**Background**

Small chip and sensor fabs strip photoresist from 150 mm wafers, or clear its last traces after developing (descum). Wet baths do this unevenly, and large strippers cost too much for short runs. They need a compact plasma asher that treats one wafer at a time in oxygen, unattended, from the cassette and back to it. We expect to sell 60 a year.

**Goals**

- Strip 1 µm of resist from a full cassette of 25 wafers within an hour.
- Keep charged particles off the wafer, as they damage thin gate oxides.
- Heat the wafer's support to any setting from 80 to 220 °C.
- Place each wafer within 1 mm of the support's centre.
- Return wafers below 80 °C, since the cassettes are polypropylene.
- Works cost below €45,000, without the pump.

**Constraints**

- Cassette: H-bar type, 25 slots at 4.76 mm, the first 14.5 mm above its base; 1.2 kg full.
- Bay: 750 mm wide, 1,150 mm deep and 1,600 mm high, including everything that projects.
- Mass up to 250 kg; two people roll it into place.
- Supply: 200 to 240 V, single phase, 30 A. This also feeds the customer's pump (50 m³/h, 8 A, KF40 connection), which stands apart.
- Site services: oxygen on 1/4 inch face-seal fittings, nitrogen at 5.5 bar, house vacuum, cooling water at 23 °C, and an extract duct of 108 mm bore.
- Electrical units follow 19 inch rack practice (EIA-310), so that site technicians can exchange them from the front.
- Safety to SEMI S2; radio emission to EN 55011.
- Our firm builds small process equipment. It has machine, sheet-metal and assembly shops, and regular suppliers of castings, mouldings, forgings, glass, ceramics, springs, rubber, gears, circuit boards, welding, plating and paint.

# The design

### What the hour and the bay demand

Twenty-five wafers an hour leave 144 s each. The wafer must leave its slot in a straight line, enter a vacuum chamber, and come back cool. The main loads are air pressure on the chamber, heat from the support, and 1.2 kg of cassette hanging in front of its guides.

### Fitting three stations and a rack into one bay

| Question | Chosen | Alternative, and why it loses |
|---|---|---|
| Rack and process | Process module on top of the rack cabinet | Side by side: 483 mm of rack panel plus a 635 mm module exceeds 750 mm |
| Path of the wafer | Cassette in front of the robot, reactor to its right | All in line: about 1,340 mm deep with the rear valves |
| Transfer | Frog-leg arm on a turret | A plain swinging arm can't draw a wafer straight out; a slide puts an open rail beside the wafer |
| Plasma | Made above the wafer, behind baffles | Wafer between electrodes: ions strike it |
| Chamber door | Flap, shut by a small air cylinder | A bought slit valve adds width and cost |

The rack takes 16 units, 711 mm. The module's four feet stand over the cabinet's posts, so the thin cap doesn't carry it.

### Reaching between wafers 4.76 mm apart

The elevator travels 124 mm; 24 pitches need 114.2 mm. Two 12 mm rods guide it. Cassette and platform, about 25 N, hang about 130 mm in front of the lead screw that carries them, and the bushes' centres are 30 mm apart: 25 × 130 / 30 ≈ 110 N, or 55 N a bush.

Under the wafer the blade is 1.7 mm thick, and its suction ring stands 0.25 mm proud. A 0.675 mm wafer leaves a gap of 4.09 mm, so about 1 mm remains above and below the blade. Bearings in pairs at every link pivot keep it level.

The links are 115 and 124 mm long. Folded, the elbows sweep a radius of about 143 mm; the side panel is 149.5 mm away. Two wrist gears keep the blade straight. They are stainless steel on PEEK and run dry, because grease doesn't belong beside a wafer. The turning gears have 0.03 mm of backlash at 40 mm radius, which alone gives 0.23 mm of play at the wafer, 303 mm out.

A hot wafer can't go straight back. A buffer arm lifts it off the blade and holds it while the robot loads the next one. At the top of the robot's lift, that second wafer still passes 6 mm below the arm. The time constant in air is about 28 g × 0.75 J/gK / (20 W/m²K × 0.035 m²) = 30 s, so 220 °C falls to 80 °C in about 40 s.

### Letting atoms through and holding ions back

The plasma burns in a quartz bell of 165 mm bore, between a powered band with 22 fingers and an earthed band. Below it lie two quartz baffles, 7 mm apart and set 15° to each other by hand at assembly, so no hole stands above another. Ions meet a wall and recombine; neutral oxygen passes.

A flat quartz lid 3.5 mm thick would see 1.19 × 0.1 × 82.5² / 3.5² = 66 MPa. With 6.8 MPa allowed, it would have to be 11 mm thick. A dome keeps the wall at 3.5 mm, with an estimated tension of 5 MPa, still to be tested. A 0.5 mm PTFE cushion keeps the rim off the metal.

A bought 650 W generator at 13.56 MHz, a free industrial band, feeds a motor-tuned matcher. A perforated shield with spring contacts encloses the reactor.

### A support at 220 °C on a cooled plate

The heater is brazed into the aluminium chuck, since a bolted joint conducts badly in vacuum. The chuck stands on a ceramic ring, 130 × 122 × 10 mm. In zirconia it passes 2.5 × 0.00158 × 195 / 0.01 = 77 W. Alumina, at 25 W/mK, would pass 770 W, nearly all of the heater's 800 W. The seal at the chuck is perfluoroelastomer; water in the base plate protects the reactor's other seals.

Three alumina pins, sealed by bellows, rise 10 mm and lift the wafer 9.6 mm off the chuck. Their holes have 0.78 mm of radial clearance, and the hot chuck moves them by 45 × 23.5×10⁻⁶ × 195 = 0.21 mm. Four outer pins leave 1 mm round the wafer and stop it skating.

### Door, foreline and venting

The slit is 160 × 22 mm. The cylinder presses the door with only about 27 N (1.8 N m at 66 mm); vacuum then adds 169 × 31 × 0.1 ≈ 520 N. A vacuum switch therefore has to prove the door shut before RF or oxygen can start.

The isolation valve closes by spring when air or current fails. The spring, 22 N/mm and squeezed by 8 and 20 mm, gives about 175 N on the seat and 440 N open; the piston, less its rod, has 2,410 mm² × 0.4 MPa ≈ 965 N.

Nitrogen enters through a 0.4 mm restrictor at about 10 L/min. The relief valve passes 30 L/min, so a stuck backfill valve can't lift the bell. The price is about 25 s to fill 4 L.

### Making sixty a year

No piece justifies a mould or a casting pattern at this volume.

| Pieces | Material | Process and what it asks |
|---|---|---|
| Cabinet frame and skins | Steel DC01, S235 tube | Laser, brake, weld, powder coat; outer edges broken by hand |
| Module tray, walls, console, shield | Aluminium 5052 | Laser and brake, which 5052 bends without cracking; RF faces left bare |
| Base plate, chamber, door | Aluminium 6061 | Milled from solid, hard-anodised; earth faces of plate and chamber masked |
| Chuck | Aluminium 6061 | Turned, brazed, aged, ground, anodised |
| Bell; baffles | Quartz | Flame-worked with a ground rim; cut and diamond-drilled |
| Robot frame, links, blade | Aluminium 6061 | Milled; bearing seats bored right through |
| Gears | Brass, stainless 303, PEEK | Turned and hobbed |
| Valve bodies, exhaust | Stainless 304L | Turned, milled, bent and welded |
| RF straps, coil | Copper | Cut or wound, silver-plated |
| Card pocket | PA12 | Printed in powder |

Bought: generator, power supplies, controllers, motors, cylinders, bearings, flow controllers, manometer, display, fan and seals. Two oxygen controllers, 5 L/min and 300 cm³/min, serve strip and descum.

### Order of assembly

1. Weld and coat the cabinet; set the taps of the rack's two transformers to the customer's supply, as lids cover them later; fit feet, castors, rack units and door.
2. Build the reactor on its base plate and leak-test it. Build the handler on the bench.
3. Join tray, rear wall and matcher; bolt in reactor, gas parts and handler.
4. Clamp on throttle and isolation valve from behind.
5. Fit shield, side panels, console and hood; set the module on the cabinet and bolt it there, with the bolts that are still to be worked out; connect and calibrate.

### Check against the brief

| Target | Verdict |
|---|---|
| 25 wafers an hour | To be tested. Moves take about 20 s, venting 25 s, pumping about 5 s; the 94 s left need 0.64 µm/min. The slowest rate expected is 0.8, which takes 75 s; whether the other 19 s are enough to heat the wafer and steady gas and plasma is to be worked out |
| No charged particles | To be tested |
| 80 to 220 °C | To be tested; 800 W at 230 V, or 600 W at 200 V, against an estimated loss below 300 W. At 80 °C the ceramic ring carries off only 22 W, so the plasma's heat must be worked out for that end |
| Placement within 1 mm | To be tested; the gears' play takes ±0.3 mm, and the wafer's own play in its slot, to be taken from the cassette's drawing, adds to it. The outer pins don't ensure the 1 mm, as they allow 1.4 mm midway between two |
| Below 80 °C on return | To be tested; about 40 s in the buffer |
| Cassette | Met: 124 mm of travel reaches all slots |
| Bay | Met: 646 × 1,036 × 1,428 mm over hinges, valves and hood |
| 250 kg, rolled | Mass met: 185 kg. Rolling to be tested: the castors carry 100 kg each, and on an uneven floor two at opposite corners can take about 93 kg each |
| 30 A | Current met: 19.9 A at 230 V, about 23 A at 200 V, with the pump. Voltage range met by rating: the generator, the controllers, the heater's cut-out and the stop circuit's transformer have inputs for 200 to 240 V, as parts for 230 V alone would run 13% low at 200 V. Running at 200 V is to be tested |
| Site connections | Missed for oxygen and the extract duct. The service panel has unions for plain 1/4 inch tube, so the site's face-seal fittings need adapters. Both oxygen unions, and the hose ends behind them, must become face-seal ones; the hoses' lengths and bends behind the panel are to be worked out for them. The pump's KF40 connection fits. Nitrogen, vacuum and water have unions for 1/4 inch tube; a question to the buyer: do the site's lines suit them? The duct's collar is 108 mm outside, as wide as the duct's bore, and must be turned down by a clearance not yet chosen |
| Rack standard | Met in part: the cabinet's units draw out forward once disconnected behind, but the processor cards and interface boards sit in the module. The rack is full, so a question to the buyer: may these boards stay there, and may the units be unplugged from behind? |
| SEMI S2, EN 55011 | SEMI S2 missed until module and cabinet are held fast, as said below; the rest of it and EN 55011 to be tested |
| €45,000 | Not costed: parts and hours must be added up before release. The flap door, sheet-metal covers and lack of tooling serve it; making both foreline valves ourselves is open to question |

Weak spots still open:

- The cassette deck is 1.12 to 1.25 m up, high for short operators; the buyer must say whether it suits theirs.
- The blade has only about 1 mm to spare in the cassette; its sag and the slots' tolerances are to be set against that.
- The lift pins have no position switches, so nothing proves them up or down before the robot moves; their cylinder needs two.
- The wafer sensor sees only the lower 18 slots; the suction switch confirms each pick. The upper seven need a second sensor, beside the wafer's path.
- Two six-way plugs on the temperature board differ only by label, as do the motor plugs and the sensor plugs on the robot's board, and the ten-way plugs on each processor card. All must be keyed.

The gravest: the module rests on the cabinet by its weight alone, and can fall when the machine is rolled or in an earthquake, which can also tip the whole machine, as its feet stand only 360 mm apart from front to back. Before release the module must be bolted to the cabinet's frame for good, strongly enough for both, and the cabinet must get brackets that anchor it to the site's floor. The size and place of bolts and brackets are to be worked out, clear of castors and door. The model doesn't have these changes yet, nor those listed above: it still lacks the bolts, the floor brackets, the face-seal oxygen unions and hose ends, the smaller duct collar, the lift pins' switches, the second wafer sensor and the keyed plugs.

design.py (build123d, millimetres) builds the pieces and their assembly, and ends with product, the parts list, where each made piece names the folder of its shop programs. Its other words: bodies: what moves as one, the first standing still; joins: how the copies of a body hold; joints: a tree, each at 0 in the pose drawn; stops: copies that meet at the end of a range; loops: pins that close a linkage; couples: gears, screws, belts and cables; springs: their two ends; order: each copy with the way it comes from, and how far; show: about six seconds of the product at work; bends: pressed aside as the other moves; yearly: how many are made in a year; spec: the ratings, loads, sizes and flows of such a product; drives: what moves each axis; tools: tool points with their payload; harnesses: wires and cables with their ends, holds and runs, cut to length. Part 1 of 9:

FILE: design.py
"""Single-wafer downstream plasma asher for 150 mm wafers: a process module on a 19 inch power cabinet."""

from collections import namedtuple
from functools import cache
from itertools import chain, cycle, pairwise
from math import acos, asin, cos, degrees, dist, pi, radians, sin, tan

from build123d import *


def about(middle, size):
    return middle - size / 2, middle + size / 2


def grid(us, vs):
    return [(u, v) for u in us for v in vs]


def corners(wide, high, centre=(0, 0)):
    return grid(about(centre[0], wide), about(centre[1], high))


def polar(radius, angle, centre=(0, 0)):
    return centre[0] + radius * cos(radians(angle)), centre[1] + radius * sin(radians(angle))


def circle_of(radius, count, start=0, centre=(0, 0)):
    return [polar(radius, start + 360 * k / count, centre) for k in range(count)]


# ---------------------------------------------------------------- Sizes
# Names in capitals that hold a Location are the frames in which a module's pieces are drawn.

half_width, tube_d = 317.5, 6.35
edge_break = 0.2  # on the cut edges of the outer panels

# Materials and finishes
STEEL, TUBE_STEEL, STAINLESS, SHAFT_STEEL = "steel DC01", "mild steel S235", "stainless steel 304L", "stainless steel 303"
SHEET_ALU, ALU, BRASS = "aluminium 5052-H32", "aluminium 6061-T6", "brass C360"
QUARTZ, ALUMINA = "quartz glass", "ceramic Al2O3"
GREY, DARK, BLACK, PALE, RED = "#a3a59c paint", "#3f3e3b paint", "#1c1c1c paint", "#d3cfc6 paint", "#cc3311 paint"
BARE, BLACK_ANODISED, HARD_ANODISED, CHROMATE = "aluminium", "#1e1e20 anodised aluminium", "#55565a anodised aluminium", "#b5aa85 anodised aluminium"
BRIGHT, BLACK_PLASTIC, WHITE_PLASTIC = "stainless steel", "black plastic", "#ebe8dc plastic"

# Screws; set screws and those on moving bodies go in with thread locker, and the flapper's are peened
pitches = {2.5: 0.45, 3: 0.5, 4: 0.7, 5: 0.8, 6: 1, 8: 1.25, 12: 1.75}
clearances = {2.5: 2.9, 3: 3.4, 4: 4.5, 5: 5.5, 6: 6.6, 8: 9, 12: 13}
pan_heads = {2.5: (5, 2.1), 3: (5.6, 2.4), 4: (8, 3.1), 5: (9.5, 3.7)}
cap_heads = {2.5: (4.5, 2), 3: (5.5, 2.5), 4: (7, 3), 5: (8.5, 4), 6: (10, 5)}
clinch_nuts = {3: (4.2, 6.3, 1.5), 4: (5.4, 7.9, 2), 5: (6.4, 8.7, 2)}  # shank, body and height
nut_high, lug_sheet = 3.2, 0.8
standards = {"Hexagon": "ISO4017", "Pan": "ISO7045", "Cap": "ISO4762", "Countersunk": "ISO10642", "Set": "ISO4026"}

# Cabinet
cabinet_y, cabinet_z = (-344, 355.5), (30, 882)
cap_bottom, cap_radius, cap_sheet = 834, 16, 2
skin_sheet, post_size, post_wall = 1.5, 45, 2
frame_x, frame_y = half_width - skin_sheet, (-298, cabinet_y[1] - cap_radius)
base_top, base_sheet, bracket_sheet, strap_sheet = 75, 3, 2, 0.8
post_spots = grid(about(0, 2 * frame_x - post_size), (frame_y[0] + post_size / 2, frame_y[1] - post_size / 2))
caster_spots, caster_trail, caster_wheel = grid((-245, 245), (-230, 270)), 18, 50
leveller_spots = grid((-285, 285), (-160, 200))
side_screw_heights, rivet_nut_d = (104, 456, 808), 6
door_back, door_top = -301.5, cap_bottom - 2.5
door_window, door_window_z, pane_sheet, guard_ring = (404, 616, 20), 485, 3, (46, 42, 12)
hinge_axis, hinge_heights = (-half_width - 4, -300.5), (170, 690)
hinge_holes = grid((16,), (-18, 18))
latch_spot, latch_size, latch_pivot = (252.5, 688), (20, 81), (26, -7)

# Rack, EIA-310: 19 inch panels, holes 465 apart
rack_unit, rack_width, rack_holes, rack_opening, rack_slot = 44.45, 482.6, 465, 450, (9.5, 6, 3)
rack_front, rack_back, rack_bottom, rack_units, rack_rows = -280, 339, 107, 16, {3: 57.15, 4: 101.6}
panel_sheet, rail_sheet, chassis_sheet = 3, 2.5, 2
chassis_x, chassis_y, chassis_deep = (-220, 220), (-62, 58), 420
chassis_floor = chassis_y[0] + chassis_sheet
breaker_spots, heater_breaker_spot = [(-123 + 59 * k, 0) for k in range(5)], (-175, 0)
breaker_face, breaker_holes = (39, 38), (19, 54)
rack_stop_spot, key_spot, button_spots = (-174, 34), (169, 0), [(-178, -45), (-178, -9)]
signal_rows = (38, 0, -38)
protector_spots, lamp_spots, lamp_body = grid((-106,), signal_rows), grid((-19,), signal_rows), (26, 18)
regulator_xs = [-153 + 102 * k for k in range(4)]
gauge_spots, regulator_spots = grid(regulator_xs, (28,)), grid(regulator_xs, (-22,))
generator_size = (444, 170, 400)
generator_jack, generator_water = (150, 40), [(-150, -40), (-110, -40)]
generator_remote, generator_inlet_y = (-10, 55), 40
meter_spot, power_knob_spot = (-54, 21), (100, 16)
cord_d, outlet_spots = 12, [(-200, 30), (-150, 30)]  # mains cord and pump lead
service_spots = grid((205, 175, 135, -20), (0,)) + grid((190, 45), (32,))  # two gases, water out, water in, nitrogen, suction
regulator_ports, air_rail_drop, air_link = (-21, 32, -28), 32, (tube_d, 0.9, 90)
regulator_deep, gauge_deep, gauge_port = 42, 38, (10, 0)

# Units on the chassis floors, as (wide, high, deep, height of the terminal ledge) and (x, z)
unit_row, front_loom, rear_loom = -230, -115, -345
line_filter_size, line_filter_spot = (65, 55, 100, 30), (-168, unit_row)
contactor_size, contactor_spot, contactor_taps = (45, 80, 75, 40), (-86, unit_row), grid((-15, -5), (20,))
stop_transformer_size, stop_transformer_spot = (66, 70, 76, 30), (165, unit_row)
terminal_spot, terminal_count, terminal_pitch, din_rail_long = (23, unit_row), 12, 8, 130
terminal_row_x, safety_relay_x, safety_relay_size, safety_relay_poles = -8, 52, (22.5, 92, 96), grid((-7, 0, 7), (34, 48))
stop_poles = corners(8, 8)
transformer_size, transformer_spot = (150, 110, 170), (-115, -175)
supply_size, supply_spots = (124, 70, 170), [(135, -275), (135, -100)]
controller_size, controller_spots = (92, 48, 120, 30), [(30, unit_row), (153, unit_row)]
relay_size, relay_spot = (45, 60, 80, 48), (-165, unit_row)
breaker_ties = [(-150, front_loom, "x"), (-35, front_loom, "x"), (70, front_loom, "x"), (100, unit_row, "z"), *[(x, rear_loom, "x") for x in (60, -120, -35, 140)]]
supply_ties = [(10, -170, "z"), (10, -320, "z"), (120, -390, "x")]
control_ties = [(-135, front_loom, "x"), (-35, front_loom, "x"), (90, front_loom, "x"), (-75, unit_row, "z"), *[(x, rear_loom, "x") for x in (-20, 95, -105)]]
chassis_back, socket_level, chassis_earth_spot = -panel_sheet - chassis_deep, 20, (-200, -30)
power_socket_xs, generator_feed_x, control_feed_x, supply_feed_x = (-192, -150), 110, 152, 194
coupler_body, lid_screw_spots = (32, 25), grid((chassis_y[1] - 12,), (-70, -360))

FLOOR = Pos(0, 0, 0)
GENERATOR, AIR_PANEL, CONTROL_PANEL, SUPPLY_PANEL, BREAKER_PANEL = [Pos(0, rack_front, rack_bottom + u * rack_unit) * Rot(90, 0, 0) for u in (2, 5.5, 8.5, 11.5, 14.5)]
OUTLET_PANEL = Pos(0, rack_back, rack_bottom + 12.5 * rack_unit) * Rot(-90, 0, 0)
CHASSIS = [CONTROL_PANEL, SUPPLY_PANEL, BREAKER_PANEL]
chassis_socket_xs = [(-170, -120, -40), (-80,), (-110,)]
CHASSIS_BACKS = [unit * Pos(0, socket_level, chassis_back) * Rot(180, 0, 0) for unit in CHASSIS]
CHASSIS_SOCKETS = [back * Pos(x, 0) for back, xs in zip(CHASSIS_BACKS, chassis_socket_xs) for x in xs]
POWER_SOCKETS = [CHASSIS_BACKS[2] * Pos(x, 0) for x in power_socket_xs]
DOOR = Pos(0, cabinet_y[0], 0) * Rot(90, 0, 0)
LATCH = DOOR * Pos(*latch_spot)
HINGES = [Pos(*hinge_axis, z) for z in hinge_heights]
door_stop_spot = (rack_stop_spot[0], BREAKER_PANEL.position.Z + rack_stop_spot[1])
keeper_foot, keeper_holes = cabinet_y[0] - rack_front - panel_sheet, grid((0,), (45, 60))

# Process module; heights count from its own frame
MODULE = Pos(0, 0, 900)
wall_sheet = 3
inner_x = half_width - wall_sheet
tray_y, tray_z = (-322, 342), (6, 55)
deck_floor = tray_z[0] + wall_sheet
foot_places = grid((-280, 280), (-262, 305))
bearer_size, bearer_y = (600, 30, 15), 38
wall_y, wall_top = (327, 330), 520
corner_post_x, corner_post_z = (292.5, inner_x), (tray_z[1], 495)
hood_bottom, hood_top, hood_notch = 359, 528, ((-276, -52), 387)
catch_ys, catch_top = (60, 247), 524

# Console; places on the slope count from its lower edge
console_sheet, console_foot, console_lean, deck_lean = 2, (-355.5, 2), 20, 3
deck_front_z, upturn_top = 305.5, 352
deck_front = (console_foot[0] + (deck_front_z - console_foot[1]) * tan(radians(console_lean)), deck_front_z)
deck_back_z = deck_front_z - deck_front[0] * tan(radians(deck_lean))
well_x, well_front, well_corner = (-257, -67), -216, 6
liner_sheet, liner_back, liner_middle, liner_screw_ys = 3, -15, 258, (-185, -45)
SLOPE = MODULE * Pos(0, *console_foot) * Rot(90 - console_lean, 0, 0)
boss_d, boss_high = 12, 3.5
FASCIA = SLOPE * Pos(0, 0, -console_sheet - boss_high)
switch_window, switch_middle = (120, 158, 13), (-163, 166)
display_window, display_middle = (230, 158, 13), (133, 166)
screen_size, screen_spot = (210, 109), (134, 178)
display_header = (-70, -30)
keypad_spot, key_offsets = (screen_spot[0], 107), (-74.5, -45.5, -16.5, 16.5, 45.5, 74.5)
readout_size, readout_spot = (106, 26), (-160, 290)
power_button_spot, stop_spot, reader_spot, start_spot = (-191, 204), (-135, 204), (-160, 143), (-160, 102)
pocket_spot, spare_holes = (-40, 153), grid((-50,), (81, 127))

# Rear wall, as (x, z)
foreline_x, foreline_z = 138, 198
alarm_spot, rocker_spot, blank_spot = (-134, 290), (-268, 130), (-187, 188)
socket_spots, heater_inlet_spot, back_shell = [(-65, 248), (-65, 201), (-82, 118)], (-65, 155), 30
dsub_spots = [(-64, 278 + 19 * k) for k in range(6)]
feedthrough_spot = (foreline_x, 452)
gas_xs, gas_z = (280, 220), 72
air_xs, water_xs, suction_x = (50, 74, 98), (124, 150), 0
cable_strip_x, cable_strip_z = (-256, -40), (57, 99)
solenoid_spots, suction_spot, branch_ports = [(-267, 303), (-267, 207)], (-258, 401), (20, 32)
interface_middle, interface_holes = (-127, 450), (176, 104)
interlock_spot, earth_spot = (-248, 476), (-249, 344)
cage_spot, manifold_spot = (150, -115), (70, 170)
manifold_xs, manifold_outlets, manifold_z = (-22, 0, 22), (8, 16), (22, 52)
buffer_valve_x, buffer_valve_ys, backfill_outlet, backfill_filter_long = -44, (-28, -16), (manifold_xs[2], manifold_outlets[0]), 30
cable_window, cable_window_size, strip_notch_x = (37, 193), (62, 48, 20), -234

# Where the module's loom is tied: on the wall as (x, z), on the tray as (x, y), each with the way it runs
wall_ties = [(-108, 366, "x"), *[(-26, z, "z") for z in (318, 232, 135)], *[(-292, z, "z") for z in (85, 180, 275, 415)],
             (-215, 262, "z"), (-116, 318, "z"), (-165, 372, "x")]
floor_ties = [*[(-12, y, "y") for y in (235, 120, 40, -45)], (-95, 285, "x"), (-200, 285, "x"), (-275, 215, "y"), (50, -20, "x"), (185, -20, "x")]
hose_ties = [(-70, 306, "x"), (-150, 306, "x"), (-296, 180, "y"), (-296, 60, "y")]
transport_ties, operator_ties = [*[(x, -192, "x") for x in (45, -85, -210)], *[(-272, y, "y") for y in (-125, 0, 125)]], [(160, -240, "x")]
console_ties, fascia_tie, angle_ties = [(-25, y, "y") for y in (240, 160, 100)], (-108, 178, "x"), [(240, z, "y") for z in (150, 235)]
cage_tie_xs, cage_tie_zs = (-52, 52), (150, 75)
supply_row_spot, tray_earth_spot = (-85, 150), (strip_notch_x, 308)

# Connectors of the boards, with their nets from pin 1 on
stepper_axes, handler_sensors = ("ELEVATOR", "LIFT", "REACH", "TURN"), ("ELEVATOR_HOME", "LIFT_HOME", "REACH_HOME", "TURN_HOME", "DOOR_OPEN", "DOOR_SHUT")
air_coils = ("PINS", "SHUT", "OPEN", "RAISE", "LOWER", "BACKFILL")
switched_loads = ("ISOLATE", "ALARM", "GAS1", "GAS2", "BLADE", "BUFFER", "FAN")
board_link = "+24V GND SCK MOSI MISO CS5 CS6 CS7 RF_ON CHAIN PRESSURE GND"
pinouts = {
    "Processor card": {**{f"J{k}": " ".join(f"P{port}{bit}" for bit in range(8)) + " +5V GND" for k, port in enumerate("ABC", 2)}, "J5": "TXD RXD GND"},
    "Interface board": {
        "J1": "+24V_IN GND",
        "J2": " ".join([*air_coils, *[f"+24V {load}" for load in switched_loads]]),
        "J3": "SCK MOSI SEL0 SEL1 SEL2 STROBE HALT GND MISO GND",
        "J4": "SET1 FLOW1 GND SET2 FLOW2 GND GAUGE GND LIGHT GND +24V GRIP +24V MANUAL",
        "J5": board_link},
    "Temperature board": {
        "J1": board_link,
        "J2": "+24V - CHAIN",  # three ways, the middle one empty, so that the thermocouple's plug doesn't fit
        "J3": "TC1+ TC1-",
        "J4": "TEMP1 GND TEMP_SET PRESSURE PRESS_SET GND",
        "J5": "RF_A RF_B POWER_SET FORWARD REFLECTED GND",
        "J6": "RECORD TEMP1 PRESSURE GND",
        "J7": "TUNE_A TUNE_B LOAD_A LOAD_B PHASE MAGNITUDE +12V GND"},
    "Transport board": {
        "J1": "+24V_IN GND +24V VMOT",
        "J2": " ".join(f"{axis}_STEP {axis}_DIR" for axis in stepper_axes) + " RUN GND",
        "J3": " ".join(handler_sensors) + " POWERED GND",
        **{f"J{k}": " ".join(f"{axis}_{pole}" for pole in ("A1", "A2", "B1", "B2")) for k, axis in enumerate(stepper_axes, 4)},
        **{f"J{k}": f"+5V {sensor}_IN GND" for k, sensor in enumerate(handler_sensors, 8)}},
}
card_size, card_sheet, card_tongue, finger_pitch = (114.3, 165.1), 1.6, (91.6, 10), 3.175  # STD bus

# Wafer handler
handler_x, robot_y, station_reach = -165, 170, 303
HANDLER = MODULE * Pos(handler_x, 0, 0)
ROBOT = HANDLER * Pos(0, robot_y, 0)
bed_z, pillar_spots = (100, 112), grid((-62, 45), (45, 245))
pillar_tap, motor_screw_sunk, arm_screw_sunk = 20, 4, 10
transport_middle, transport_size, transport_holes, standoff_long = (-258, 172, 200), (180, 120, 1), corners(164, 104), 8
guide_d, bush_d, collar_high, rod_foot = 12, 21, 8, bed_z[0] + 4
bush_seat = bush_d + 0.03  # a press would pinch the balls
motor_pilot, nut_bore, hub_d, hub_long, flat_deep, slip_fit = 22, 10.4, 14, 7, 0.5, 0.02
press_fit, ring_fit = 0.02, 0.006  # interference of pins and bushes, and of the bearings' inner rings
robot_backlash, wrist_backlash = 0.03, 0.05  # the three meshes leave the wafer 0.3 of play to each side
elevator_rods, elevator_range = grid((-44, 50), (-11,)), (-105, 19)
elevator_carriage_x, elevator_carriage_y, elevator_carriage_z = (-59, 65), (-26, 16), (225, 285)
elevator_head_y, elevator_head_z, head_ledge, wafer_sensor_spot = (-20, 19), (312, 322), 318, (41, -2)
platform_y, platform_z, platform_wide, platform_skirt = (-212, -39), (316, 328), 176, 284
skirt_wall = 4
gauge_y, knob_y, platform_arm_xs = -131, -198, (-18, 18)
gauge_size, gauge_sunk, channel_wide, channel_deep, plate_end_hole = (158, 40), 3, 20, 6.5, (75, 5)
wear_pin_spots, wear_pad_spots, wear_pin_d, wear_proud = grid((-67, 67), (-94,)), grid((-65, 65), (-167,)), 6, 0.3
cassette_settings = (27, 39, 51, 63)  # for 75, 100, 125 and 150 mm wafers
tick_wide, tick_long, tick_deep, tick_spots = 1, 7, 0.3, [(side * x, -11) for side in (-1, 1) for x in cassette_settings]
buffer_z, buffer_pad, buffer_end, buffer_tip, buffer_clamp = (319, 325), (-26, 84), -123, 96, (-95, 20)
buffer_post_x, buffer_post_y, buffer_post_foot, buffer_lift_y, fork_root = (-110, -80), (8, 42), 282, 33, 63
buffer_passage, passage_d = (57.5, 321.8), 2.5
buffer_stroke, buffer_body, buffer_body_z, buffer_ports, buffer_stand_thick = 50, (26, 58, 2), (-92, -13), (-84, -21), 12
BUFFER_LIFT = HANDLER * Pos(sum(buffer_post_x) / 2, buffer_lift_y, buffer_post_foot)
suction_ring, ring_seat = (16, 13, 0.5), -0.25
buffer_rests, buffer_rest_d = [(0, 56), (28, 86)], 9
robot_rods, lift_screw_spot, lift_stroke = grid((-42, 42), (-34,)), (0, -54), 6
robot_carriage_z, carriage_plate = (200, 230), 8
screw_lead = 2
sensor_d, sensor_long, sensor_gap, sensor_nut = 8, 40, 1, 4
elevator_home, lift_home, turn_home, reach_home = (36, 9), (46, -18), (31, 0), (36, 68)
sensor_angle_ys = (41, 55)
sensor_shelf, reach_shelf, door_switch_xs = 170, 320, (-75, -40)
turn_teeth, turn_pinion_teeth = 80, 20
turn_motor_spot = (0, (turn_teeth + turn_pinion_teeth) / 2)
turret_angle = 16
TURRET = ROBOT * Rot(0, 0, turret_angle)
turret_x, turret_y, turret_z, turret_top, motor_shelf = (-26, 26), (-45, 60), (246, 302), 322, (282, 286)
motor_floor, lead_groove = 253.5, 8
shoulder_teeth, reach_pinion_teeth, reach_pinion_angle = 30, 18, -72
shoulders = grid(about(0, shoulder_teeth), (15,))
reach_motor_spot = polar((shoulder_teeth + reach_pinion_teeth) / 2, reach_pinion_angle, shoulders[0])
upper_arm, forearm, blade_reach = 115, 124, 96
# At home the robot faces the cassette with its elbows tucked in; only there does the chamber door move, past wafer and arms
arm_home, arm_folded, arm_stretched, link_pin = 165, 137, 20, 4 + ring_fit
spindle_bearing, shoulder_bearing, link_bearing = (25, 37, 7, 40, 1.5), (6, 13, 5, 15, 1.1), (4, 7, 2.5, 8.2, 0.6)  # bore, outside, width, flange and its width
spindle_bore, link_hole, link_collar = 16, 3.98, 5
wrist_gear_wide, wrist_hub, wrist_recess, wrist_gear_holes = 2.5, 11, 34, grid((8,), about(0, 10))
upper_arm_z, forearm_z, blade_z = (335, 345), (346.5, 352.5), (353, 356)
forearm_angle = degrees(asin(upper_arm * sin(radians(arm_folded)) / forearm))
elbows = [polar(upper_arm, 270 + side * arm_folded, shoulder) for side, shoulder in zip((-1, 1), shoulders)]
wrists = [polar(forearm, 270 - side * forearm_angle, elbow) for side, elbow in zip((-1, 1), elbows)]
BLADE = TURRET * Pos(0, wrists[0][1], blade_z[1])
wrist_out = station_reach - blade_reach + shoulders[0][1]
station_angle = arm_folded - degrees(acos((upper_arm ** 2 + wrist_out ** 2 - forearm ** 2) / (2 * upper_arm * wrist_out)))

# Reactor; heights count from the top of its base plate
REACTOR = ROBOT * Pos(station_reach, 0, 318)
plate_size, plate_thick = (286, 300), 20
leg_spots = corners(220, 278)
water_y, water_x, water_port_x, water_bore, water_tap = 125, 124, -60, 6.8, 11
gas_hole_spot, thermostat_spot, lead_hole_spot, shield_switch_spot = (0, -141), (-85, 90), (82, -139), (-84, -141)
photocell_spot, sight_bore = (40, 39), 8
chamber_size, chamber_high, chamber_bore, chamber_roof = 256, 60, 218, 49
slit_size, slit_z = (160, 22, 8), 36
chuck_d, chuck_z, chuck_joint, stem_d, heater_radius, heater_tail = 147, (8, 30), 25, 24, 60, 77
stem_bore, stem_flange, insulator_size, stud_long, stud_relief = 16, (50, 4), (130, 122, 10), 11, 2
chuck_nut, gland_washer, chuck_spigot, chuck_key_spot = (36, 10), (52, stem_d + 0.3, 2), (141, 1.5), (20, 0)
disc_spring, disc_fitted = (50, 25.4, 1.25), 2.05
hot_groove = (3.3, 1.55)  # the chuck's seal is squeezed 22% and fills 61% of it when cold, 28% and 75% at 250 C
wafer_d, retainer_pin_d, pump_ring_z, pump_gap = 150, 8, (9, 13), 4
retainer_pin_spots = circle_of((wafer_d + retainer_pin_d) / 2 + 1, 4, 45)
pin_spots, pin_stroke, bellows_z, pin_plate_z, pin_cylinder_z = circle_of(45, 3), 10, (-66, -26), (-78, -72), (-116, -86)
pin_post_spots, pin_ports, pin_bellows = circle_of(48, 3, 60), (-112, -94), (16, 8)
lip_high, lip_wall = 1.5, 0.5  # the lip to which a bellows is welded
# A seal that leaves its seat lies in a dovetail: squeeze 23%, fill 80%. The hole by which the cutter enters vents the groove
captive_cord, dovetail_mouth, dovetail_wide, dovetail_deep, dovetail_angle, dovetail_entry = 3.5, 3, 6, 2.7, 60, 6.2
exhaust_spot, manometer_spot, relief_spot, vent_switch_spot = (0, 91), polar(98, 20), polar(98, -20), polar(98, 200)
vacuum_interlock_spot = polar(98, -50)
port_spots, stem_hole = [manometer_spot, relief_spot, vent_switch_spot, vacuum_interlock_spot], 7
# Ports and studs to ISO 6149, M12 x 1.5: the O-ring lies between the neck of the stud and the cone of the port
port_d, port_pitch, port_deep, port_mouth, port_cone_deep, port_cone_angle = 12, 1.5, 13, 13.8, 2.4, 15
port_stud, port_neck, port_seal = 11, (9.7, 3), (9.3, 2.2)
chuck_vent, chuck_vent_radius, chuck_vent_deep, chuck_vent_count = (40, 16), 69, 4, 4
bell_bore, bell_wall, bell_foot, bell_z, bell_shoulder = 165, 3.5, 180, (57, 167.5), 14
dome_radius, dome_slope, dome_flat, bell_cushion = 190, 20, 14, (181.5, 175.5, 0.5)
baffle_d, baffle_ledge, baffle_thick, baffle_gap = 163, 52, 3, 7
baffle_holes, spacer_wall, lift_pin_d, pin_hole = ((22, 4), (44, 6), (66, 8)), 4, 2.94, 4.5
pad_z, retainer_z, retainer_bore, retainer_posts = 158, (163, 173), 124, circle_of(124, 4, 45)
band_radius, band_high, finger_count, electrode_sheet = 104, 25, 22, 1.5
band_z = feedthrough_spot[1] + MODULE.position.Z - REACTOR.position.Z
gate_hinge, gate_swing, gate_size, gate_thick = (-150, -30), 90, (180, 42, 4), 10
gate_arm_ys, gate_block_ys, gate_lever_y, gate_lever, gate_cylinder_long = (-45, 45), (-70, 70), -100, 25, 135
GATE = REACTOR * Pos(gate_hinge[0], 0, gate_hinge[1]) * Rot(0, -gate_swing, 0)
gate_ports, dowel_hole, spring_pin = (-96, -26), 5 - press_fit, (3, 16)
gate_face = -chamber_size / 2 - gate_hinge[0]
gate_middle = slit_z - gate_hinge[1]
gate_arm_back = gate_face - gate_thick - 18.2
screen_wide, screen_z = 190, (gate_middle - 16, gate_middle + 26)
comb_sheet, comb_pitch, comb_lean, comb_squeeze = 0.1, 5, 60, 0.8
gate_pin = polar(gate_lever, 270 + gate_swing / 2, gate_hinge)
GATE_ROD = REACTOR * Pos(gate_pin[0], gate_lever_y, gate_pin[1])
GATE_PIVOT = GATE_ROD * Pos(gate_cylinder_long, 0, 0)

# Reactor shield
shield_top, shield_front = 200, -plate_size[1] / 2 - skin_sheet
vent_d, vent_pitch, vent_columns = 3.2, (9.5, 4.1), 24
clip_xs, shield_pin_d = (-95, 95), 4
shield_gap, finger_squeeze, finger_sheet, finger_step, strip_fingers = 2.2, 0.3, 0.1, 9, 10
return_wide, return_xs, return_y, return_z = 190, (-75, -25, 25, 75), 141, 22

# Foreline, KF40: flange 55 x 3 with a back of 15 degrees, recess 41.2 x 2.5, ring web 3.9
kf_outside, kf_recess, kf_web, line_d, line_bore = 55, 41.2, 3.9, 38.1, 34.9
throttle_y, throttle_long, valve_leg, valve_drop = 545, 57, 65, 82
THROTTLE = MODULE * Pos(foreline_x, throttle_y, foreline_z)
VALVE = THROTTLE * Pos(0, throttle_long / 2 + kf_web + valve_leg, 0)
KF_JOINTS = [THROTTLE * Pos(0, side * (throttle_long + kf_web) / 2, 0) * Rot(90, 0, 0) for side in (-1, 1)]
drive_x, drive_step, drive_y, drive_z = (-158, -72), (-129, 20), (-30, 28), (-57, 74)
throttle_teeth, throttle_pinion_teeth, flapper_sheet, throttle_bore_end, valve_bellows = 50, 44, 1.5, 25, (30, 18)
throttle_block, throttle_land = 28, 0.5
throttle_shaft_d, throttle_stem, throttle_flat, throttle_gland = 5.95, 5, (-114, -106), (9, 2.6)
# The throttle's O-ring passes loose over the stem and its flat, and meets lead-ins to ISO 3601-2 on the shaft and in the gland
shaft_lead_angle, shaft_lead_end, shaft_lead_round, gland_lead_angle, gland_lead_in = 15, -64, 1, 20, 1.2
shaft_lead_start = shaft_lead_end - (throttle_shaft_d - throttle_stem + slip_fit) / 2 / tan(radians(shaft_lead_angle))
shaft_lead_in = [((throttle_stem - slip_fit) / 2, shaft_lead_start), (throttle_shaft_d / 2, shaft_lead_end)]
gland_mouth = throttle_gland[0] + 2 * gland_lead_in * tan(radians(gland_lead_angle))
throttle_swing, stop_radius, stop_slot = 90, 17, 6
spring_d, spring_wire, spring_coils, spring_free = 32, 4.5, 9, 87
valve_d, bonnet_d, valve_seat, valve_flange_z, valve_stroke = 57, 78, -24, (24, 30), 12
valve_cylinder_z, piston_z, valve_cap_top, can_d, can_top = (33, 55), (38, 43), 62, 42, 125

# Matcher
matcher_x, matcher_y, matcher_z = (-29, 287), (wall_y[1] + 0.5, 470), (317, 526)
matcher_wall, matcher_floor, matcher_top = 45, 302, 518
fan_spot, fan_size, fan_deep, fan_holes = (228, 464), 119, 25, corners(104.8, 104.8)
vent_xs, duct_size, duct_spare_hole = range(190, 270, 12), (108, 98, 42), (42, 52)
capacitor_ys, capacitor_z = (366, 432), 385
coupling_d, coupling_long, coupling_bore, coupling_web = 18, 22, 6.05, 5
coil_radius, coil_pitch, coil_turns, coil_wire, coil_leg = 38, 7, 7, 4, 22
shunt_size, shunt_x = (25, 30), 34
detector_spot, rf_earth_spots, grommet_spot = (125, 399), grid((215,), (419, 433)), (455, 318)
stator_post, wiper_post, padder_size, link_wide, cover_switch_y = (28, 0), (6, -13), (25, 24), 12, 365
draw_latch_y, jack_spot, fan_socket_spot = 445, (64, 399), (268, 440)
FAN = MODULE * Pos(fan_spot[0], matcher_y[1], fan_spot[1]) * Rot(-90, 0, 0)


# ---------------------------------------------------------------- Features
# A feature runs along an axis over a span; its sketch lies on the other two axes, in the order x, y, z.

ADD, CUT = Mode.ADD, Mode.SUBTRACT
CENTRE = [(0, 0)]


def way_of(way):
    return Vector(*[(-1 if way[0] == "-" else 1) * (axis == way[-1]) for axis in "xyz"])


def point(axis, at, u, v):
    return {"x": (at, u, v), "y": (u, at, v), "z": (u, v, at)}[axis]


def outline(*points):
    """A closed outline; a third number rounds that corner."""
    spots, edges, ends = [Vector(*p[:2]) for p in points], [], []
    for k, p in enumerate(points):
        here = spots[k]
        if len(p) < 3 or not p[2]:
            ends.append((here, here))
            continue
        back, on = (spots[k - 1] - here).normalized(), (spots[(k + 1) % len(spots)] - here).normalized()
        half = acos(back.dot(on)) / 2
        ends.append((here + back * (p[2] / tan(half)), here + on * (p[2] / tan(half))))
        edges.append(Edge.make_three_point_arc(ends[k][0], here + (back + on).normalized() * (p[2] / sin(half) - p[2]), ends[k][1]))
    edges += [Edge.make_line(a[1], b[0]) for a, b in zip(ends, ends[1:] + ends[:1]) if (a[1] - b[0]).length > 1e-6]
    return Face(Wire(edges))


def symmetric(*points):
    """An outline from its right half."""
    return outline(*points, *[(-p[0], *p[1:]) for p in reversed(points) if p[0]])


def folded(thick, *points):
    """The section of a bent sheet that lies left of the line; a third number is an inside radius other than the thickness."""
    spots = [Vector(*p[:2]) for p in points]
    ways = [(b - a).normalized() for a, b in zip(spots, spots[1:])]
    near, far = [], []
    for k, p in enumerate(points):
        before, after = ways[max(k - 1, 0)], ways[min(k, len(ways) - 1)]
        left = Vector(0, 0, 1).cross(before + after) / (1 + before.dot(after))
        inside, turn = p[2] if len(p) > 2 else thick, before.cross(after).Z
        radii = (0, 0) if abs(turn) < 1e-9 else (inside + thick, inside) if turn > 0 else (inside, inside + thick)
        near.append((*p[:2], radii[0]))
        far.append((p[0] + left.X * thick, p[1] + left.Y * thick, radii[1]))
    return outline(*near, *reversed(far))


def teeth(count, start=0, module=1, backlash=0.1):
    """An involute gear of 20 degrees with a tooth at the angle start."""
    pitch, involute = module * count / 2, lambda a: tan(a) - a
    base, root, tip = pitch * cos(radians(20)), pitch - 1.25 * module, pitch + module
    half = lambda r: degrees((pi * module - backlash) / (4 * pitch) + involute(radians(20)) - involute(acos(min(base / r, 1))))
    foot, edges = max(base, root), []
    for k in range(count):
        middle = start + 360 * k / count
        for side in (-1, 1):
            edges.append(Edge.make_three_point_arc(*[polar(r, middle + side * half(r)) for r in (foot, pitch, tip)]))
            if foot > root:
                edges.append(Edge.make_line(*[polar(r, middle + side * half(r)) for r in (root, foot)]))
        edges.append(Edge.make_line(polar(tip, middle - half(tip)), polar(tip, middle + half(tip))))
        edges.append(Edge.make_line(polar(root, middle + half(root)), polar(root, middle + 360 / count - half(root))))
    return Face(Wire(edges))


def prism(sketch, axis, span, mode=ADD):
    plane = {"x": Plane.YZ.offset(min(span)), "y": Plane.XZ.offset(-min(span)), "z": Plane.XY.offset(min(span))}[axis]
    extrude(sketch.moved(plane.location), amount=max(span) - min(span), dir=way_of(axis), mode=mode)


def rounds(axis, d, span, at=CENTRE, mode=ADD, bore=0):
    with BuildSketch() as sketch:
        with Locations(*at):
            Circle(d / 2)
            if bore:
                Circle(bore / 2, mode=CUT)
    prism(sketch.sketch, axis, span, mode)


def drill(axis, d, span, at=CENTRE):
    rounds(axis, d, span, at, CUT)


def pads(axis, size, span, at=CENTRE, mode=ADD):
    """Rectangles of size (wide, high) or (wide, high, corner radius)."""
    faces = [outline(*[(u + a * size[0] / 2, v + b * size[1] / 2, *size[2:]) for a, b in ((-1, -1), (1, -1), (1, 1), (-1, 1))]) for u, v in at]
    prism(Sketch(faces), axis, span, mode)


def windows(axis, size, span, at=CENTRE):
    pads(axis, size, span, at, CUT)


def hexagon(axis, flats, span, at=CENTRE, mode=ADD):
    prism(Sketch([outline(*circle_of(flats / 2 / cos(pi / 6), 6, 0, spot)) for spot in at]), axis, span, mode)


def block(xs, ys, zs, mode=ADD):
    with Locations((min(xs), min(ys), min(zs))):
        Box(*[max(span) - min(span) for span in (xs, ys, zs)], align=Align.MIN, mode=mode)


def turned(*profile, mode=ADD):
    """A profile of (radius, z) about the z axis."""
    revolve(outline(*profile).moved(Plane.XZ.location), Axis.Z, mode=mode)


def break_edges(sheet, thick, size):
    """Chamfers both rims of a panel's cut edges; round holes, small reliefs and rims that lie in an inside corner stay as cut."""
    if size:
        cuts = sheet.faces().filter_by(lambda face: 2 * face.area < thick * sum(edge.length for edge in face.edges()))
        cut_at = {edge: cut for cut in cuts for edge in cut.edges() if edge.length > 30 and not edge.is_closed}
        rims = [(edge, skin.normal_at(edge @ 0.5) + cut_at[edge].normal_at(edge @ 0.5)) for skin in sheet.faces() - cuts for edge in skin.edges() if edge in cut_at]
        chamfer([edge for edge, out in rims if not sheet.part.is_inside(edge @ 0.5 + out * thick / 2)], size)


def tray(xs, ys, zs, floor, thick, lips=None):
    """A sheet on one face of a box, with its four edges bent up; lips gives the height of those that are lower."""
    box, up, bend = dict(zip("xyz", (xs, ys, zs))), floor[1], thick * (2.25 if thick >= 3 else 2)
    level, rise = (box[up][0], 1) if floor[0] == "-" else (box[up][1], -1)
    first, second = [a for a in "xyz" if a != up]
    flat = {a: (box[a][0] + bend, box[a][1] - bend) for a in (first, second)}
    block(*[flat.get(a, (level, level + rise * thick)) for a in "xyz"])
    for out, along, gap in ((first, second, thick + 0.2), (second, first, 0)):
        for sign, edge, inward in (("-", box[out][0], 1), ("+", box[out][1], -1)):
            high = (lips or {}).get(sign + out, box[up][1] - box[up][0])
            if not high:
                continue
            section = [(bend + 1, 0), (0, 0, bend), (0, high), (thick, high), (thick, thick, bend - thick), (bend + 1, thick)]
            placed = [((edge + inward * p[0], level + rise * p[1])[::1 if out < up else -1] + p[2:]) for p in section]
            prism(outline(*placed), along, flat[along])
            wall = {out: (edge, edge + inward * thick), up: (level + rise * bend, level + rise * high), along: (box[along][0] + gap, box[along][1] - gap)}
            block(*[wall[a] for a in "xyz"])


def pipe(d, wall, radius, *points):
    """A tube through the points, bent to one radius."""
    with BuildLine() as path:
        FilletPolyline(*points, radius=radius)
    with BuildSketch(Plane(points[0], z_dir=Vector(points[1]) - Vector(points[0]))) as section:
        Circle(d / 2)
        Circle(d / 2 - wall, mode=CUT)
    sweep(section.sketch, path.wire())


def barbs(wide, panel, long=6):
    """The two catches of a snap-in unit, behind a panel whose face is z = 0."""
    for side in (-1, 1):
        prism(outline((side * (wide / 2 - 1), -panel), (side * (wide / 2 + 0.6), -panel), (side * (wide / 2 - 1), -panel - 6)), "y", about(0, long))


def row_of(count, pitch, middle=0):
    return [middle + pitch * (k - (count - 1) / 2) for k in range(count)]


def clamps(back, spots, d=4):
    """The mouths of screw terminals in the back of a panel unit."""
    drill("z", d, (back, back + 8), spots)


# ---------------------------------------------------------------- The parts list

pieces, places, bodies, joins, order = {}, {}, {"frame": []}, [], []
Screws = namedtuple("Screws", "kind d length places copies")


def enter(name, entry, at, body):
    """Adds copies of a piece to the list and to their bodies, and gives their names."""
    at = at if isinstance(at, list) else [at]
    pieces[name] = entry
    before = places.setdefault(name, [])
    names = [f"{name}-{len(before) + k + 1}" for k in range(len(at))]
    before += at
    for copy, owner in zip(names, body if isinstance(body, list) else [body] * len(at)):
        bodies.setdefault(owner, []).append(copy)
    return names


def listed(entry, at, body):
    def note(function):
        folder = function.__name__.removeprefix("make_")
        enter(folder.replace("_", " ").capitalize(), entry if "bought" in entry else {"folder": folder, **entry}, at, body)
        return cache(function)
    return note


def made(material, finish, at, body="frame", **more):
    return listed({"material": material, "finish": finish, **more}, at, body)


def bought(name, finish, at, body="frame", **more):
    return listed({"bought": name, "finish": finish, **more}, at, body)


def facing(frame, way, level, spots=CENTRE):
    """Places in a frame whose z axis points that way."""
    turn = {"+z": Rot(0, 0, 0), "-z": Rot(180, 0, 0), "-y": Rot(90, 0, 0), "+y": Rot(-90, 0, 0), "+x": Rot(0, 90, 0), "-x": Rot(0, -90, 0)}[way]
    return [frame * Pos(*point(way[1], level, *spot)) * turn for spot in spots]


def on(frame, spots, level=0):
    return facing(frame, "+z", level, spots)


def thread(d, span, male=False, pitch=None, at=CENTRE, axis="z"):
    return [{"male": male, "d": d, "pitch": pitch or pitches[d], "from": point(axis, span[0], *spot), "to": point(axis, span[1], *spot)} for spot in at]


def screws(kind, d, length, at, body="frame"):
    size = f"M{d}x{length}"
    return Screws(kind, d, length, at, enter(f"{kind} screw {size}", {"bought": f"{standards[kind]} {size}", "finish": BRIGHT}, at, body))


def behind(group, grip):
    return [place * Pos(0, 0, -grip) * Rot(180, 0, 0) for place in group.places]


def clinched(group, grip, sheet, body="frame"):
    """Self-clinching nuts for a set of screws, pressed into the back of a sheet."""
    copies = enter(f"Clinch nut M{group.d}", {"bought": f"CLINCH M{group.d}", "finish": "zinc steel"}, behind(group, grip), body)
    joins.extend([copy, sheet if "-" in sheet else f"{sheet}-1", "press"] for copy in copies)
    return Screws("Clinch", group.d, 3, behind(group, grip), copies)


def nutted(group, grip):
    return Screws("Nut", 4, group.length - grip, behind(group, grip), enter("Hexagon nut", {"bought": "ISO4032 M4", "finish": BRIGHT}, behind(group, grip), "frame"))


def earth_post(group, sheet):
    """One nut makes a stud of the screw, and a second clamps the ring on the first."""
    return [nutted(group, sheet), nutted(group, sheet + nut_high + lug_sheet)]


def screw_holes(frame, clear=(), tapped=()):
    """Clearance holes and tapped holes for sets of screws, in the piece that stands at frame."""
    for group in (*clear, *tapped):
        if any(group is other for other in tapped):
            deep = group.length + (1 if group.kind == "Set" else 2 * pitches[group.d])
            profile = [(0, 1), (group.d / 2, 1), (group.d / 2, -deep), (0, -deep)]
        else:
            r, head = (clinch_nuts[group.d][0] if group.kind == "Clinch" else clearances[group.d]) / 2, 1.12 * group.d
            mouth = [(head, 0), (r, r - head)] if group.kind == "Countersunk" else [(r, 0)]
            profile = [(0, 0), *mouth, (r, -group.length), (0, -group.length)]
        tool = Solid.revolve(outline(*profile).moved(Plane.XZ.location), 360, Axis.Z)
        add([tool.moved(frame.inverse() * place) for place in group.places], mode=CUT)


def every(*names):
    return [copy for name in names for copy in ([f"{name}-{k + 1}" for k in range(len(places[name]))] if name in places else [name])]


def some(name, first, last):
    return ", ".join(every(name)[first - 1:last])


def join(how, first, second):
    """Joins the copies of two pieces: pair by pair, or several to each."""
    ones, others = every(first), every(second)
    joins.extend([one, others[k * len(others) // len(ones)], how] for k, one in enumerate(ones))


def spot(frame, x=0, y=0, z=0):
    return [round(v, 4) for v in (frame * Pos(x, y, z)).position]


def heading(frame, way="+z"):
    return [round(v, 6) for v in (frame * Pos(way_of(way))).position - frame.position]


def put(names, way, travel, frame=Pos(0, 0, 0)):
    return {"put": every(*names.split(", ")), "from": heading(frame, way), "travel": travel}


def drive_in(*groups):
    """The steps that put sets of screws in, one for each way they come from."""
    steps = []
    for group in groups:
        ways = {}
        for copy, place in zip(group.copies, group.places):
            ways.setdefault(tuple(heading(place)), []).append(copy)
        steps += [{"put": copies, "from": way, "travel": group.length + 2} for way, copies in ways.items()]
    return steps


def aside(name, steps, way, travel, frame=Pos(0, 0, 0)):
    return [{"group": name, "steps": steps}, put("@" + name, way, travel, frame)]


# ---------------------------------------------------------------- Standard parts

@cache
def make_pan_screw(d, length):
    across, high = pan_heads[d]
    with BuildPart() as screw:
        turned((0, -length), (d / 2, -length), (d / 2, 0), (across / 2, 0), (across / 2, high, 0.55 * high), (0, high))
        for size in ((d, d / 4), (d / 4, d)):
            windows("z", size, (high / 2, high))
    return screw.part


@cache
def make_cap_screw(d, length):
    across, key = cap_heads[d]
    with BuildPart() as screw:
        turned((0, -length), (d / 2, -length), (d / 2, 0), (across / 2, 0), (across / 2, 0.9 * d), (0.45 * across, d), (0, d))
        hexagon("z", key, (0.45 * d, d), mode=CUT)
    return screw.part


@cache
def make_countersunk_screw(d, length):
    with BuildPart() as screw:
        turned((0, -length), (d / 2, -length), (d / 2, -0.62 * d), (1.12 * d, 0), (0, 0))
        hexagon("z", 0.625 * d, (-0.44 * d, 0), mode=CUT)
    return screw.part


@cache
def make_set_screw(d, length):
    with BuildPart() as screw:
        rounds("z", d, (-length, 0))
        hexagon("z", d / 2, (-d / 2, 0), mode=CUT)
    return screw.part


@cache
def make_hexagon_screw(d, length):
    with BuildPart() as screw:
        rounds("z", d, (-length, 0))
        hexagon("z", 1.75 * d, (0, 0.7 * d))
    return screw.part


@cache
def make_clinch_nut(d):
    shank, across, high = clinch_nuts[d]
    with BuildPart() as clinch:
        turned((d / 2, -0.9), (shank / 2, -0.9), (shank / 2, 0), (across / 2, 0), (across / 2, high), (d / 2, high))
    return clinch.part


@cache
def make_hexagon_nut():
    return nut(4, 7, nut_high)


def ring(outside, bore, high):
    with BuildPart() as plain:
        rounds("z", outside, (0, high), bore=bore)
    return plain.part


def nut(d, flats, high):
    with BuildPart() as plain:
        hexagon("z", flats, (0, high))
        drill("z", d, (0, high))
    return plain.part


def o_ring(bore, cord):
    with BuildPart() as seal:
        Torus((bore + cord) / 2, cord / 2)
    return seal.part


def bearing_ring(size, outer):
    """One ring of a flanged ball bearing, flange up; the shields, and the row of balls that runs in the inner ring's groove, count to the outer one."""
    bore, outside, wide, flange, rim = size
    race, deep = (bore + 0.36 * (outside - bore)) / 2, 0.07 * (outside - bore)
    track = [(r + 0.04 * outer, z) for r, z in ((race, -wide), (race, -wide / 2 - 2 * deep), (race - deep, -wide / 2 - deep), (race - deep, -wide / 2 + deep),
                                                (race, -wide / 2 + 2 * deep), (race, 0))]
    with BuildPart() as half:
        turned(*track, *([(flange / 2, 0), (flange / 2, -rim), (outside / 2, -rim), (outside / 2, -wide)] if outer else [(bore / 2, 0), (bore / 2, -wide)]))
    return half.part


def bearing_seat(size, span, at=CENTRE):
    """A bore right through, with recesses for the flanges; the outer rings slip in and are bonded."""
    _, outside, _, flange, rim = size
    drill("z", outside + slip_fit, span, at)
    drill("z", flange + 0.5, (span[1] - rim, span[1]), at)
    drill("z", flange + 0.5, (span[0], span[0] + rim), at)


# ---------------------------------------------------------------- Cabinet frame and door

side_spots = grid(about(0, 2 * frame_x - post_size), side_screw_heights)
cabinet_side_screws = screws("Pan", 4, 12, facing(FLOOR, "-y", frame_y[0] - skin_sheet, side_spots) + facing(FLOOR, "+y", frame_y[1] + skin_sheet, side_spots))
fixed_leaf_screws = screws("Pan", 4, 12, [p for hinge in HINGES for p in facing(hinge, "-x", 2, hinge_holes)])
door_leaf_screws = screws("Pan", 4, 8, [p for hinge in HINGES for p in facing(hinge * Rot(180, 0, 0), "-x", 2, hinge_holes)], "door")
door_leaf_nuts = clinched(door_leaf_screws, 2 + skin_sheet, "Cabinet door", "door")
keeper_screws = screws("Pan", 4, 8, on(LATCH, keeper_holes, keeper_foot + rail_sheet))

keeper_nuts = clinched(keeper_screws, 2 * rail_sheet, "Keeper rail")
RAILS = [Pos(0, y, rack_bottom + rack_units * rack_unit / 2) * Rot(0, 0, turn) * Rot(0, flip, 0)
         for y, turn in ((rack_front + panel_sheet, 0), (rack_back - panel_sheet, 180)) for flip in (0, 180)]
rail_earth_x, door_earth_spot = 254, (-324, 330)
rail_earth_screw = screws("Pan", 4, 8, facing(RAILS[1], "-y", -lug_sheet, [(rail_earth_x, 0)]))
frame_earth_screws = screws("Pan", 5, 12, facing(FLOOR, "+y", rack_back - panel_sheet + lug_sheet, [(-rack_holes / 2, rack_bottom + u * rack_unit) for u in (14.5, 15.5)]))
rail_earth_nut = clinched(rail_earth_screw, lug_sheet + rail_sheet, "Rack rail")
DOOR_STUD = facing(FLOOR, "+x", -half_width, [door_earth_spot])[0]
SIDES = [Pos(0, sum(frame_y) / 2, 0) * Rot(0, 0, turn) for turn in (0, 180)]


@made(STEEL, DARK, FLOOR)
def make_cabinet_base(edge=edge_break):
    with BuildPart() as base:
        tray((-frame_x, frame_x), frame_y, (cabinet_z[0], base_top), "+z", base_sheet)
        drill("z", clearances[12], (base_top - base_sheet, base_top), caster_spots + leveller_spots)
        windows("z", (4, 6), (cabinet_z[0], base_top), grid((-frame_x, frame_x), frame_y))
        break_edges(base, base_sheet, edge)
    return base.part


def post():
    pads("z", (post_size, post_size, 2 * post_wall), (base_top, cabinet_z[1] - cap_sheet))
    windows("z", (post_size - 2 * post_wall, post_size - 2 * post_wall, post_wall), (base_top, cabinet_z[1]))
    drill("y", rivet_nut_d, about(0, post_size), grid((0,), side_screw_heights))


@made(TUBE_STEEL, DARK, on(FLOOR, post_spots[1:]))
def make_cabinet_post():
    with BuildPart() as tube:
        post()
    return tube.part


@made(TUBE_STEEL, DARK, on(FLOOR, post_spots[:1]))
def make_hinge_post():
    with BuildPart() as tube:
        post()
        drill("x", rivet_nut_d, (-post_size / 2, 0), [(hinge_axis[1] + y - post_spots[0][1], level + z) for level in hinge_heights for y, z in hinge_holes])
    return tube.part


@bought("blind rivet nut M4, flush head, for a hole of 6", "zinc steel", behind(cabinet_side_screws, skin_sheet) + behind(fixed_leaf_screws, 2 + skin_sheet),
        grams=1, threads=thread(4, (4.5, 10)))
def make_rivet_nut():  # its bulge behind the wall is left off
    with BuildPart() as sleeve:
        turned((2.4, 0), (rivet_nut_d / 2, 0), (rivet_nut_d / 2, 10), (2, 10), (2, 4.5), (2.4, 4.5))
    return sleeve.part


@made(STEEL, GREY, FLOOR)
def make_cabinet_cap(edge=edge_break):
    (front, back), top, inside = cabinet_y, cabinet_z[1], cap_radius - cap_sheet
    with BuildPart() as cap:
        prism(folded(cap_sheet, (back, cap_bottom), (back, top, inside), (front, top, inside), (front, cap_bottom)), "x", (-half_width, half_width))
        break_edges(cap, cap_sheet, edge)
    return cap.part


@made(STEEL, GREY, [Pos(x, 0, 0) for x in (-half_width, frame_x)])
def make_cap_end(edge=edge_break):
    front, back, top, inside = cabinet_y[0] + cap_sheet, cabinet_y[1] - cap_sheet, cabinet_z[1] - cap_sheet, cap_radius - cap_sheet
    with BuildPart() as end:
        prism(outline((back, cap_bottom), (back, top, inside), (front, top, inside), (front, cap_bottom)), "x", (0, skin_sheet))
        break_edges(end, skin_sheet, edge)
    return end.part


rail_long = rack_units * rack_unit
rail_holes = [(rack_holes / 2, middle + step) for middle in row_of(rack_units, rack_unit) for step in (-15.875, 0, 15.875)]


def rail():
    outer = frame_x - post_size
    prism(folded(rail_sheet, (rack_opening / 2, 0), (outer, 0), (outer, 24)), "z", about(0, rail_long + 24))
    drill("y", 6, (0, rail_sheet), rail_holes)
    drill("y", clinch_nuts[4][0], (0, rail_sheet), [(rail_earth_x, 0)])


@made(TUBE_STEEL, DARK, RAILS)
def make_nut_strip():
    span = (rail_sheet, rail_sheet + 5)
    with BuildPart() as strip:
        block(about(rack_holes / 2, 12), span, about(0, rail_long))
        drill("y", 5, span, rail_holes)
    return strip.part


@made(STEEL, DARK, RAILS[1:])
def make_rack_rail():
    with BuildPart() as angle:
        rail()
    return angle.part


@made(STEEL, DARK, RAILS[0])
def make_keeper_rail():
    with BuildPart() as angle:
        rail()
        screw_holes(RAILS[0], [keeper_nuts])
    return angle.part


shelf_heights = [GENERATOR.position.Z - generator_size[1] / 2] + [unit.position.Z + chassis_y[0] for unit in CHASSIS]


@made(STEEL, DARK, [Pos(0, (rack_front + rack_back) / 2, z) * Rot(0, 0, turn) for turn in (0, 180) for z in shelf_heights])
def make_shelf_angle():
    outer = frame_x - post_size - rail_sheet
    with BuildPart() as angle:
        prism(folded(bracket_sheet, (210, -2), (outer, -2), (outer, 26)), "y", about(0, rack_back - rack_front - 26))
    return angle.part


def cabinet_side():
    reach, lip = (frame_y[1] - frame_y[0]) / 2 + skin_sheet, frame_x - post_size
    prism(folded(skin_sheet, (lip, -reach), (half_width, -reach), (half_width, reach), (lip, reach)), "z", (cabinet_z[0], cap_bottom - 1))


@made(STEEL, DARK, SIDES[0])
def make_right_cabinet_side(edge=edge_break):
    with BuildPart() as side:
        cabinet_side()
        screw_holes(SIDES[0], [cabinet_side_screws])
        break_edges(side, skin_sheet, edge)
    return side.part


@made(STEEL, DARK, SIDES[1])
def make_left_cabinet_side(edge=edge_break):
    with BuildPart() as side:
        cabinet_side()
        screw_holes(SIDES[1], [cabinet_side_screws, fixed_leaf_screws])
        break_edges(side, skin_sheet, edge)
    return side.part


CASTER = "swivel castor, twin wheel 50, stem M12, 100 kg, with brake"


@bought(CASTER, "zinc steel", on(FLOOR, caster_spots), grams=260, threads=thread(12, (base_top - 3, base_top + 15), True))
def make_caster_fork():
    axle = (caster_trail, caster_wheel / 2)
    with BuildPart() as fork:
        rounds("z", 48, (56, base_top - 3))
        rounds("z", 12, (base_top - 3, base_top + 15))
        prism(outline((-20, 57), (22, 57), (axle[0] + 12, 14, 6), (axle[0] - 10, 14, 6)), "x", (-6, 6))
        drill("x", 10.1, (-6, 6), [axle])
    return fork.part


@bought(CASTER, BLACK_PLASTIC, [Pos(x, y + caster_trail, caster_wheel / 2) for x, y in caster_spots], grams=110)
def make_caster_wheel():
    with BuildPart() as wheel:
        rounds("x", 10, (-7, 7))
        for side in (-1, 1):
            rounds("x", caster_wheel, (side * 6.2, side * 24))
    return wheel.part


@bought("ISO4032 M12", "zinc steel", on(FLOOR, caster_spots, base_top))
def make_caster_nut():
    return nut(12, 18, 10.8)


@bought("hexagon weld nut M12, DIN 929", "blackened steel", on(FLOOR, leveller_spots, base_top), grams=14, material=TUBE_STEEL, threads=thread(12, (0, 10)))
def make_weld_nut():
    return nut(12, 19, 10)


@bought("levelling foot M12 x 80, pad 40", "zinc steel", on(FLOOR, leveller_spots), grams=130, threads=thread(12, (20, 100), True))
def make_cabinet_foot():  # a spanner reaches its hexagon under the skirt
    with BuildPart() as foot:
        turned((0, 0), (20, 0), (20, 4), (6, 10), (6, 100), (0, 100))
        hexagon("z", 19, (12, 20))
    return foot.part


@made(STEEL, GREY, DOOR, "door")
def make_cabinet_door(edge=edge_break):
    through = (-skin_sheet, 0)
    with BuildPart() as door:
        tray((-half_width, half_width), (cabinet_z[0], door_top), (cabinet_y[0] - door_back, 0), "+z", skin_sheet)
        windows("z", door_window, through, [(0, door_window_z)])
        drill("z", 47, through, [door_stop_spot])
        windows("z", (latch_size[0] - 2.8, latch_size[1] - 4.8), through, [latch_spot])
        drill("x", 4, (-half_width, skin_sheet - half_width), [(door_earth_spot[1], cabinet_y[0] - door_earth_spot[0])])
        screw_holes(DOOR, [door_leaf_nuts])
        break_edges(door, skin_sheet, edge)
    return door.part


@bought("STUD M4x12", "zinc steel", DOOR_STUD, "door")
def make_earth_stud():
    with BuildPart() as stud:
        turned((0, 0), (2, 0), (2, 11.5), (1.55, 12), (0, 12))
    return stud.part


door_earth_nut = enter("Hexagon nut", {"bought": "ISO4032 M4", "finish": BRIGHT}, DOOR_STUD * Pos(0, 0, skin_sheet + lug_sheet), "door")


@made("acrylic", "clear", DOOR * Pos(0, 0, -skin_sheet), "door")
def make_door_window():
    with BuildPart() as pane:
        pads("z", (door_window[0] + 30, door_window[1] + 50, 8), (-pane_sheet, 0), [(0, door_window_z)])
        drill("z", guard_ring[1], (-pane_sheet, 0), [door_stop_spot])
    return pane.part


@made("acrylic", "clear", DOOR * Pos(*door_stop_spot, -skin_sheet), "door")
def make_stop_guard_ring():
    return ring(*guard_ring)


HINGE = "butt hinge 50 x 50, stainless"


def hinge_leaf(side):
    block((2, 4), (side * 4.2, side * 25), (-25, 25))
    drill("x", clearances[4], (2, 4), [(side * y, z) for y, z in hinge_holes])


@bought(HINGE, BRIGHT, HINGES, grams=30)
def make_fixed_leaf():
    with BuildPart() as leaf:
        hinge_leaf(1)
        for span in ((-25, -10), (10, 25)):
            block((2, 4), (0, 5), span)
            rounds("z", 7.6, span)
        rounds("z", 4, (-10, 10))
    return leaf.part


@bought(HINGE, BRIGHT, HINGES, "door", grams=25)
def make_door_leaf():
    with BuildPart() as leaf:
        hinge_leaf(-1)
        block((2, 4), (-5, 0), (-10, 9.9))
        rounds("z", 7.6, (-10, 9.9))
        drill("z", 4.1, (-10, 10))
    return leaf.part


LEVER_LATCH = "flush lever latch with detent spring, snap-in"
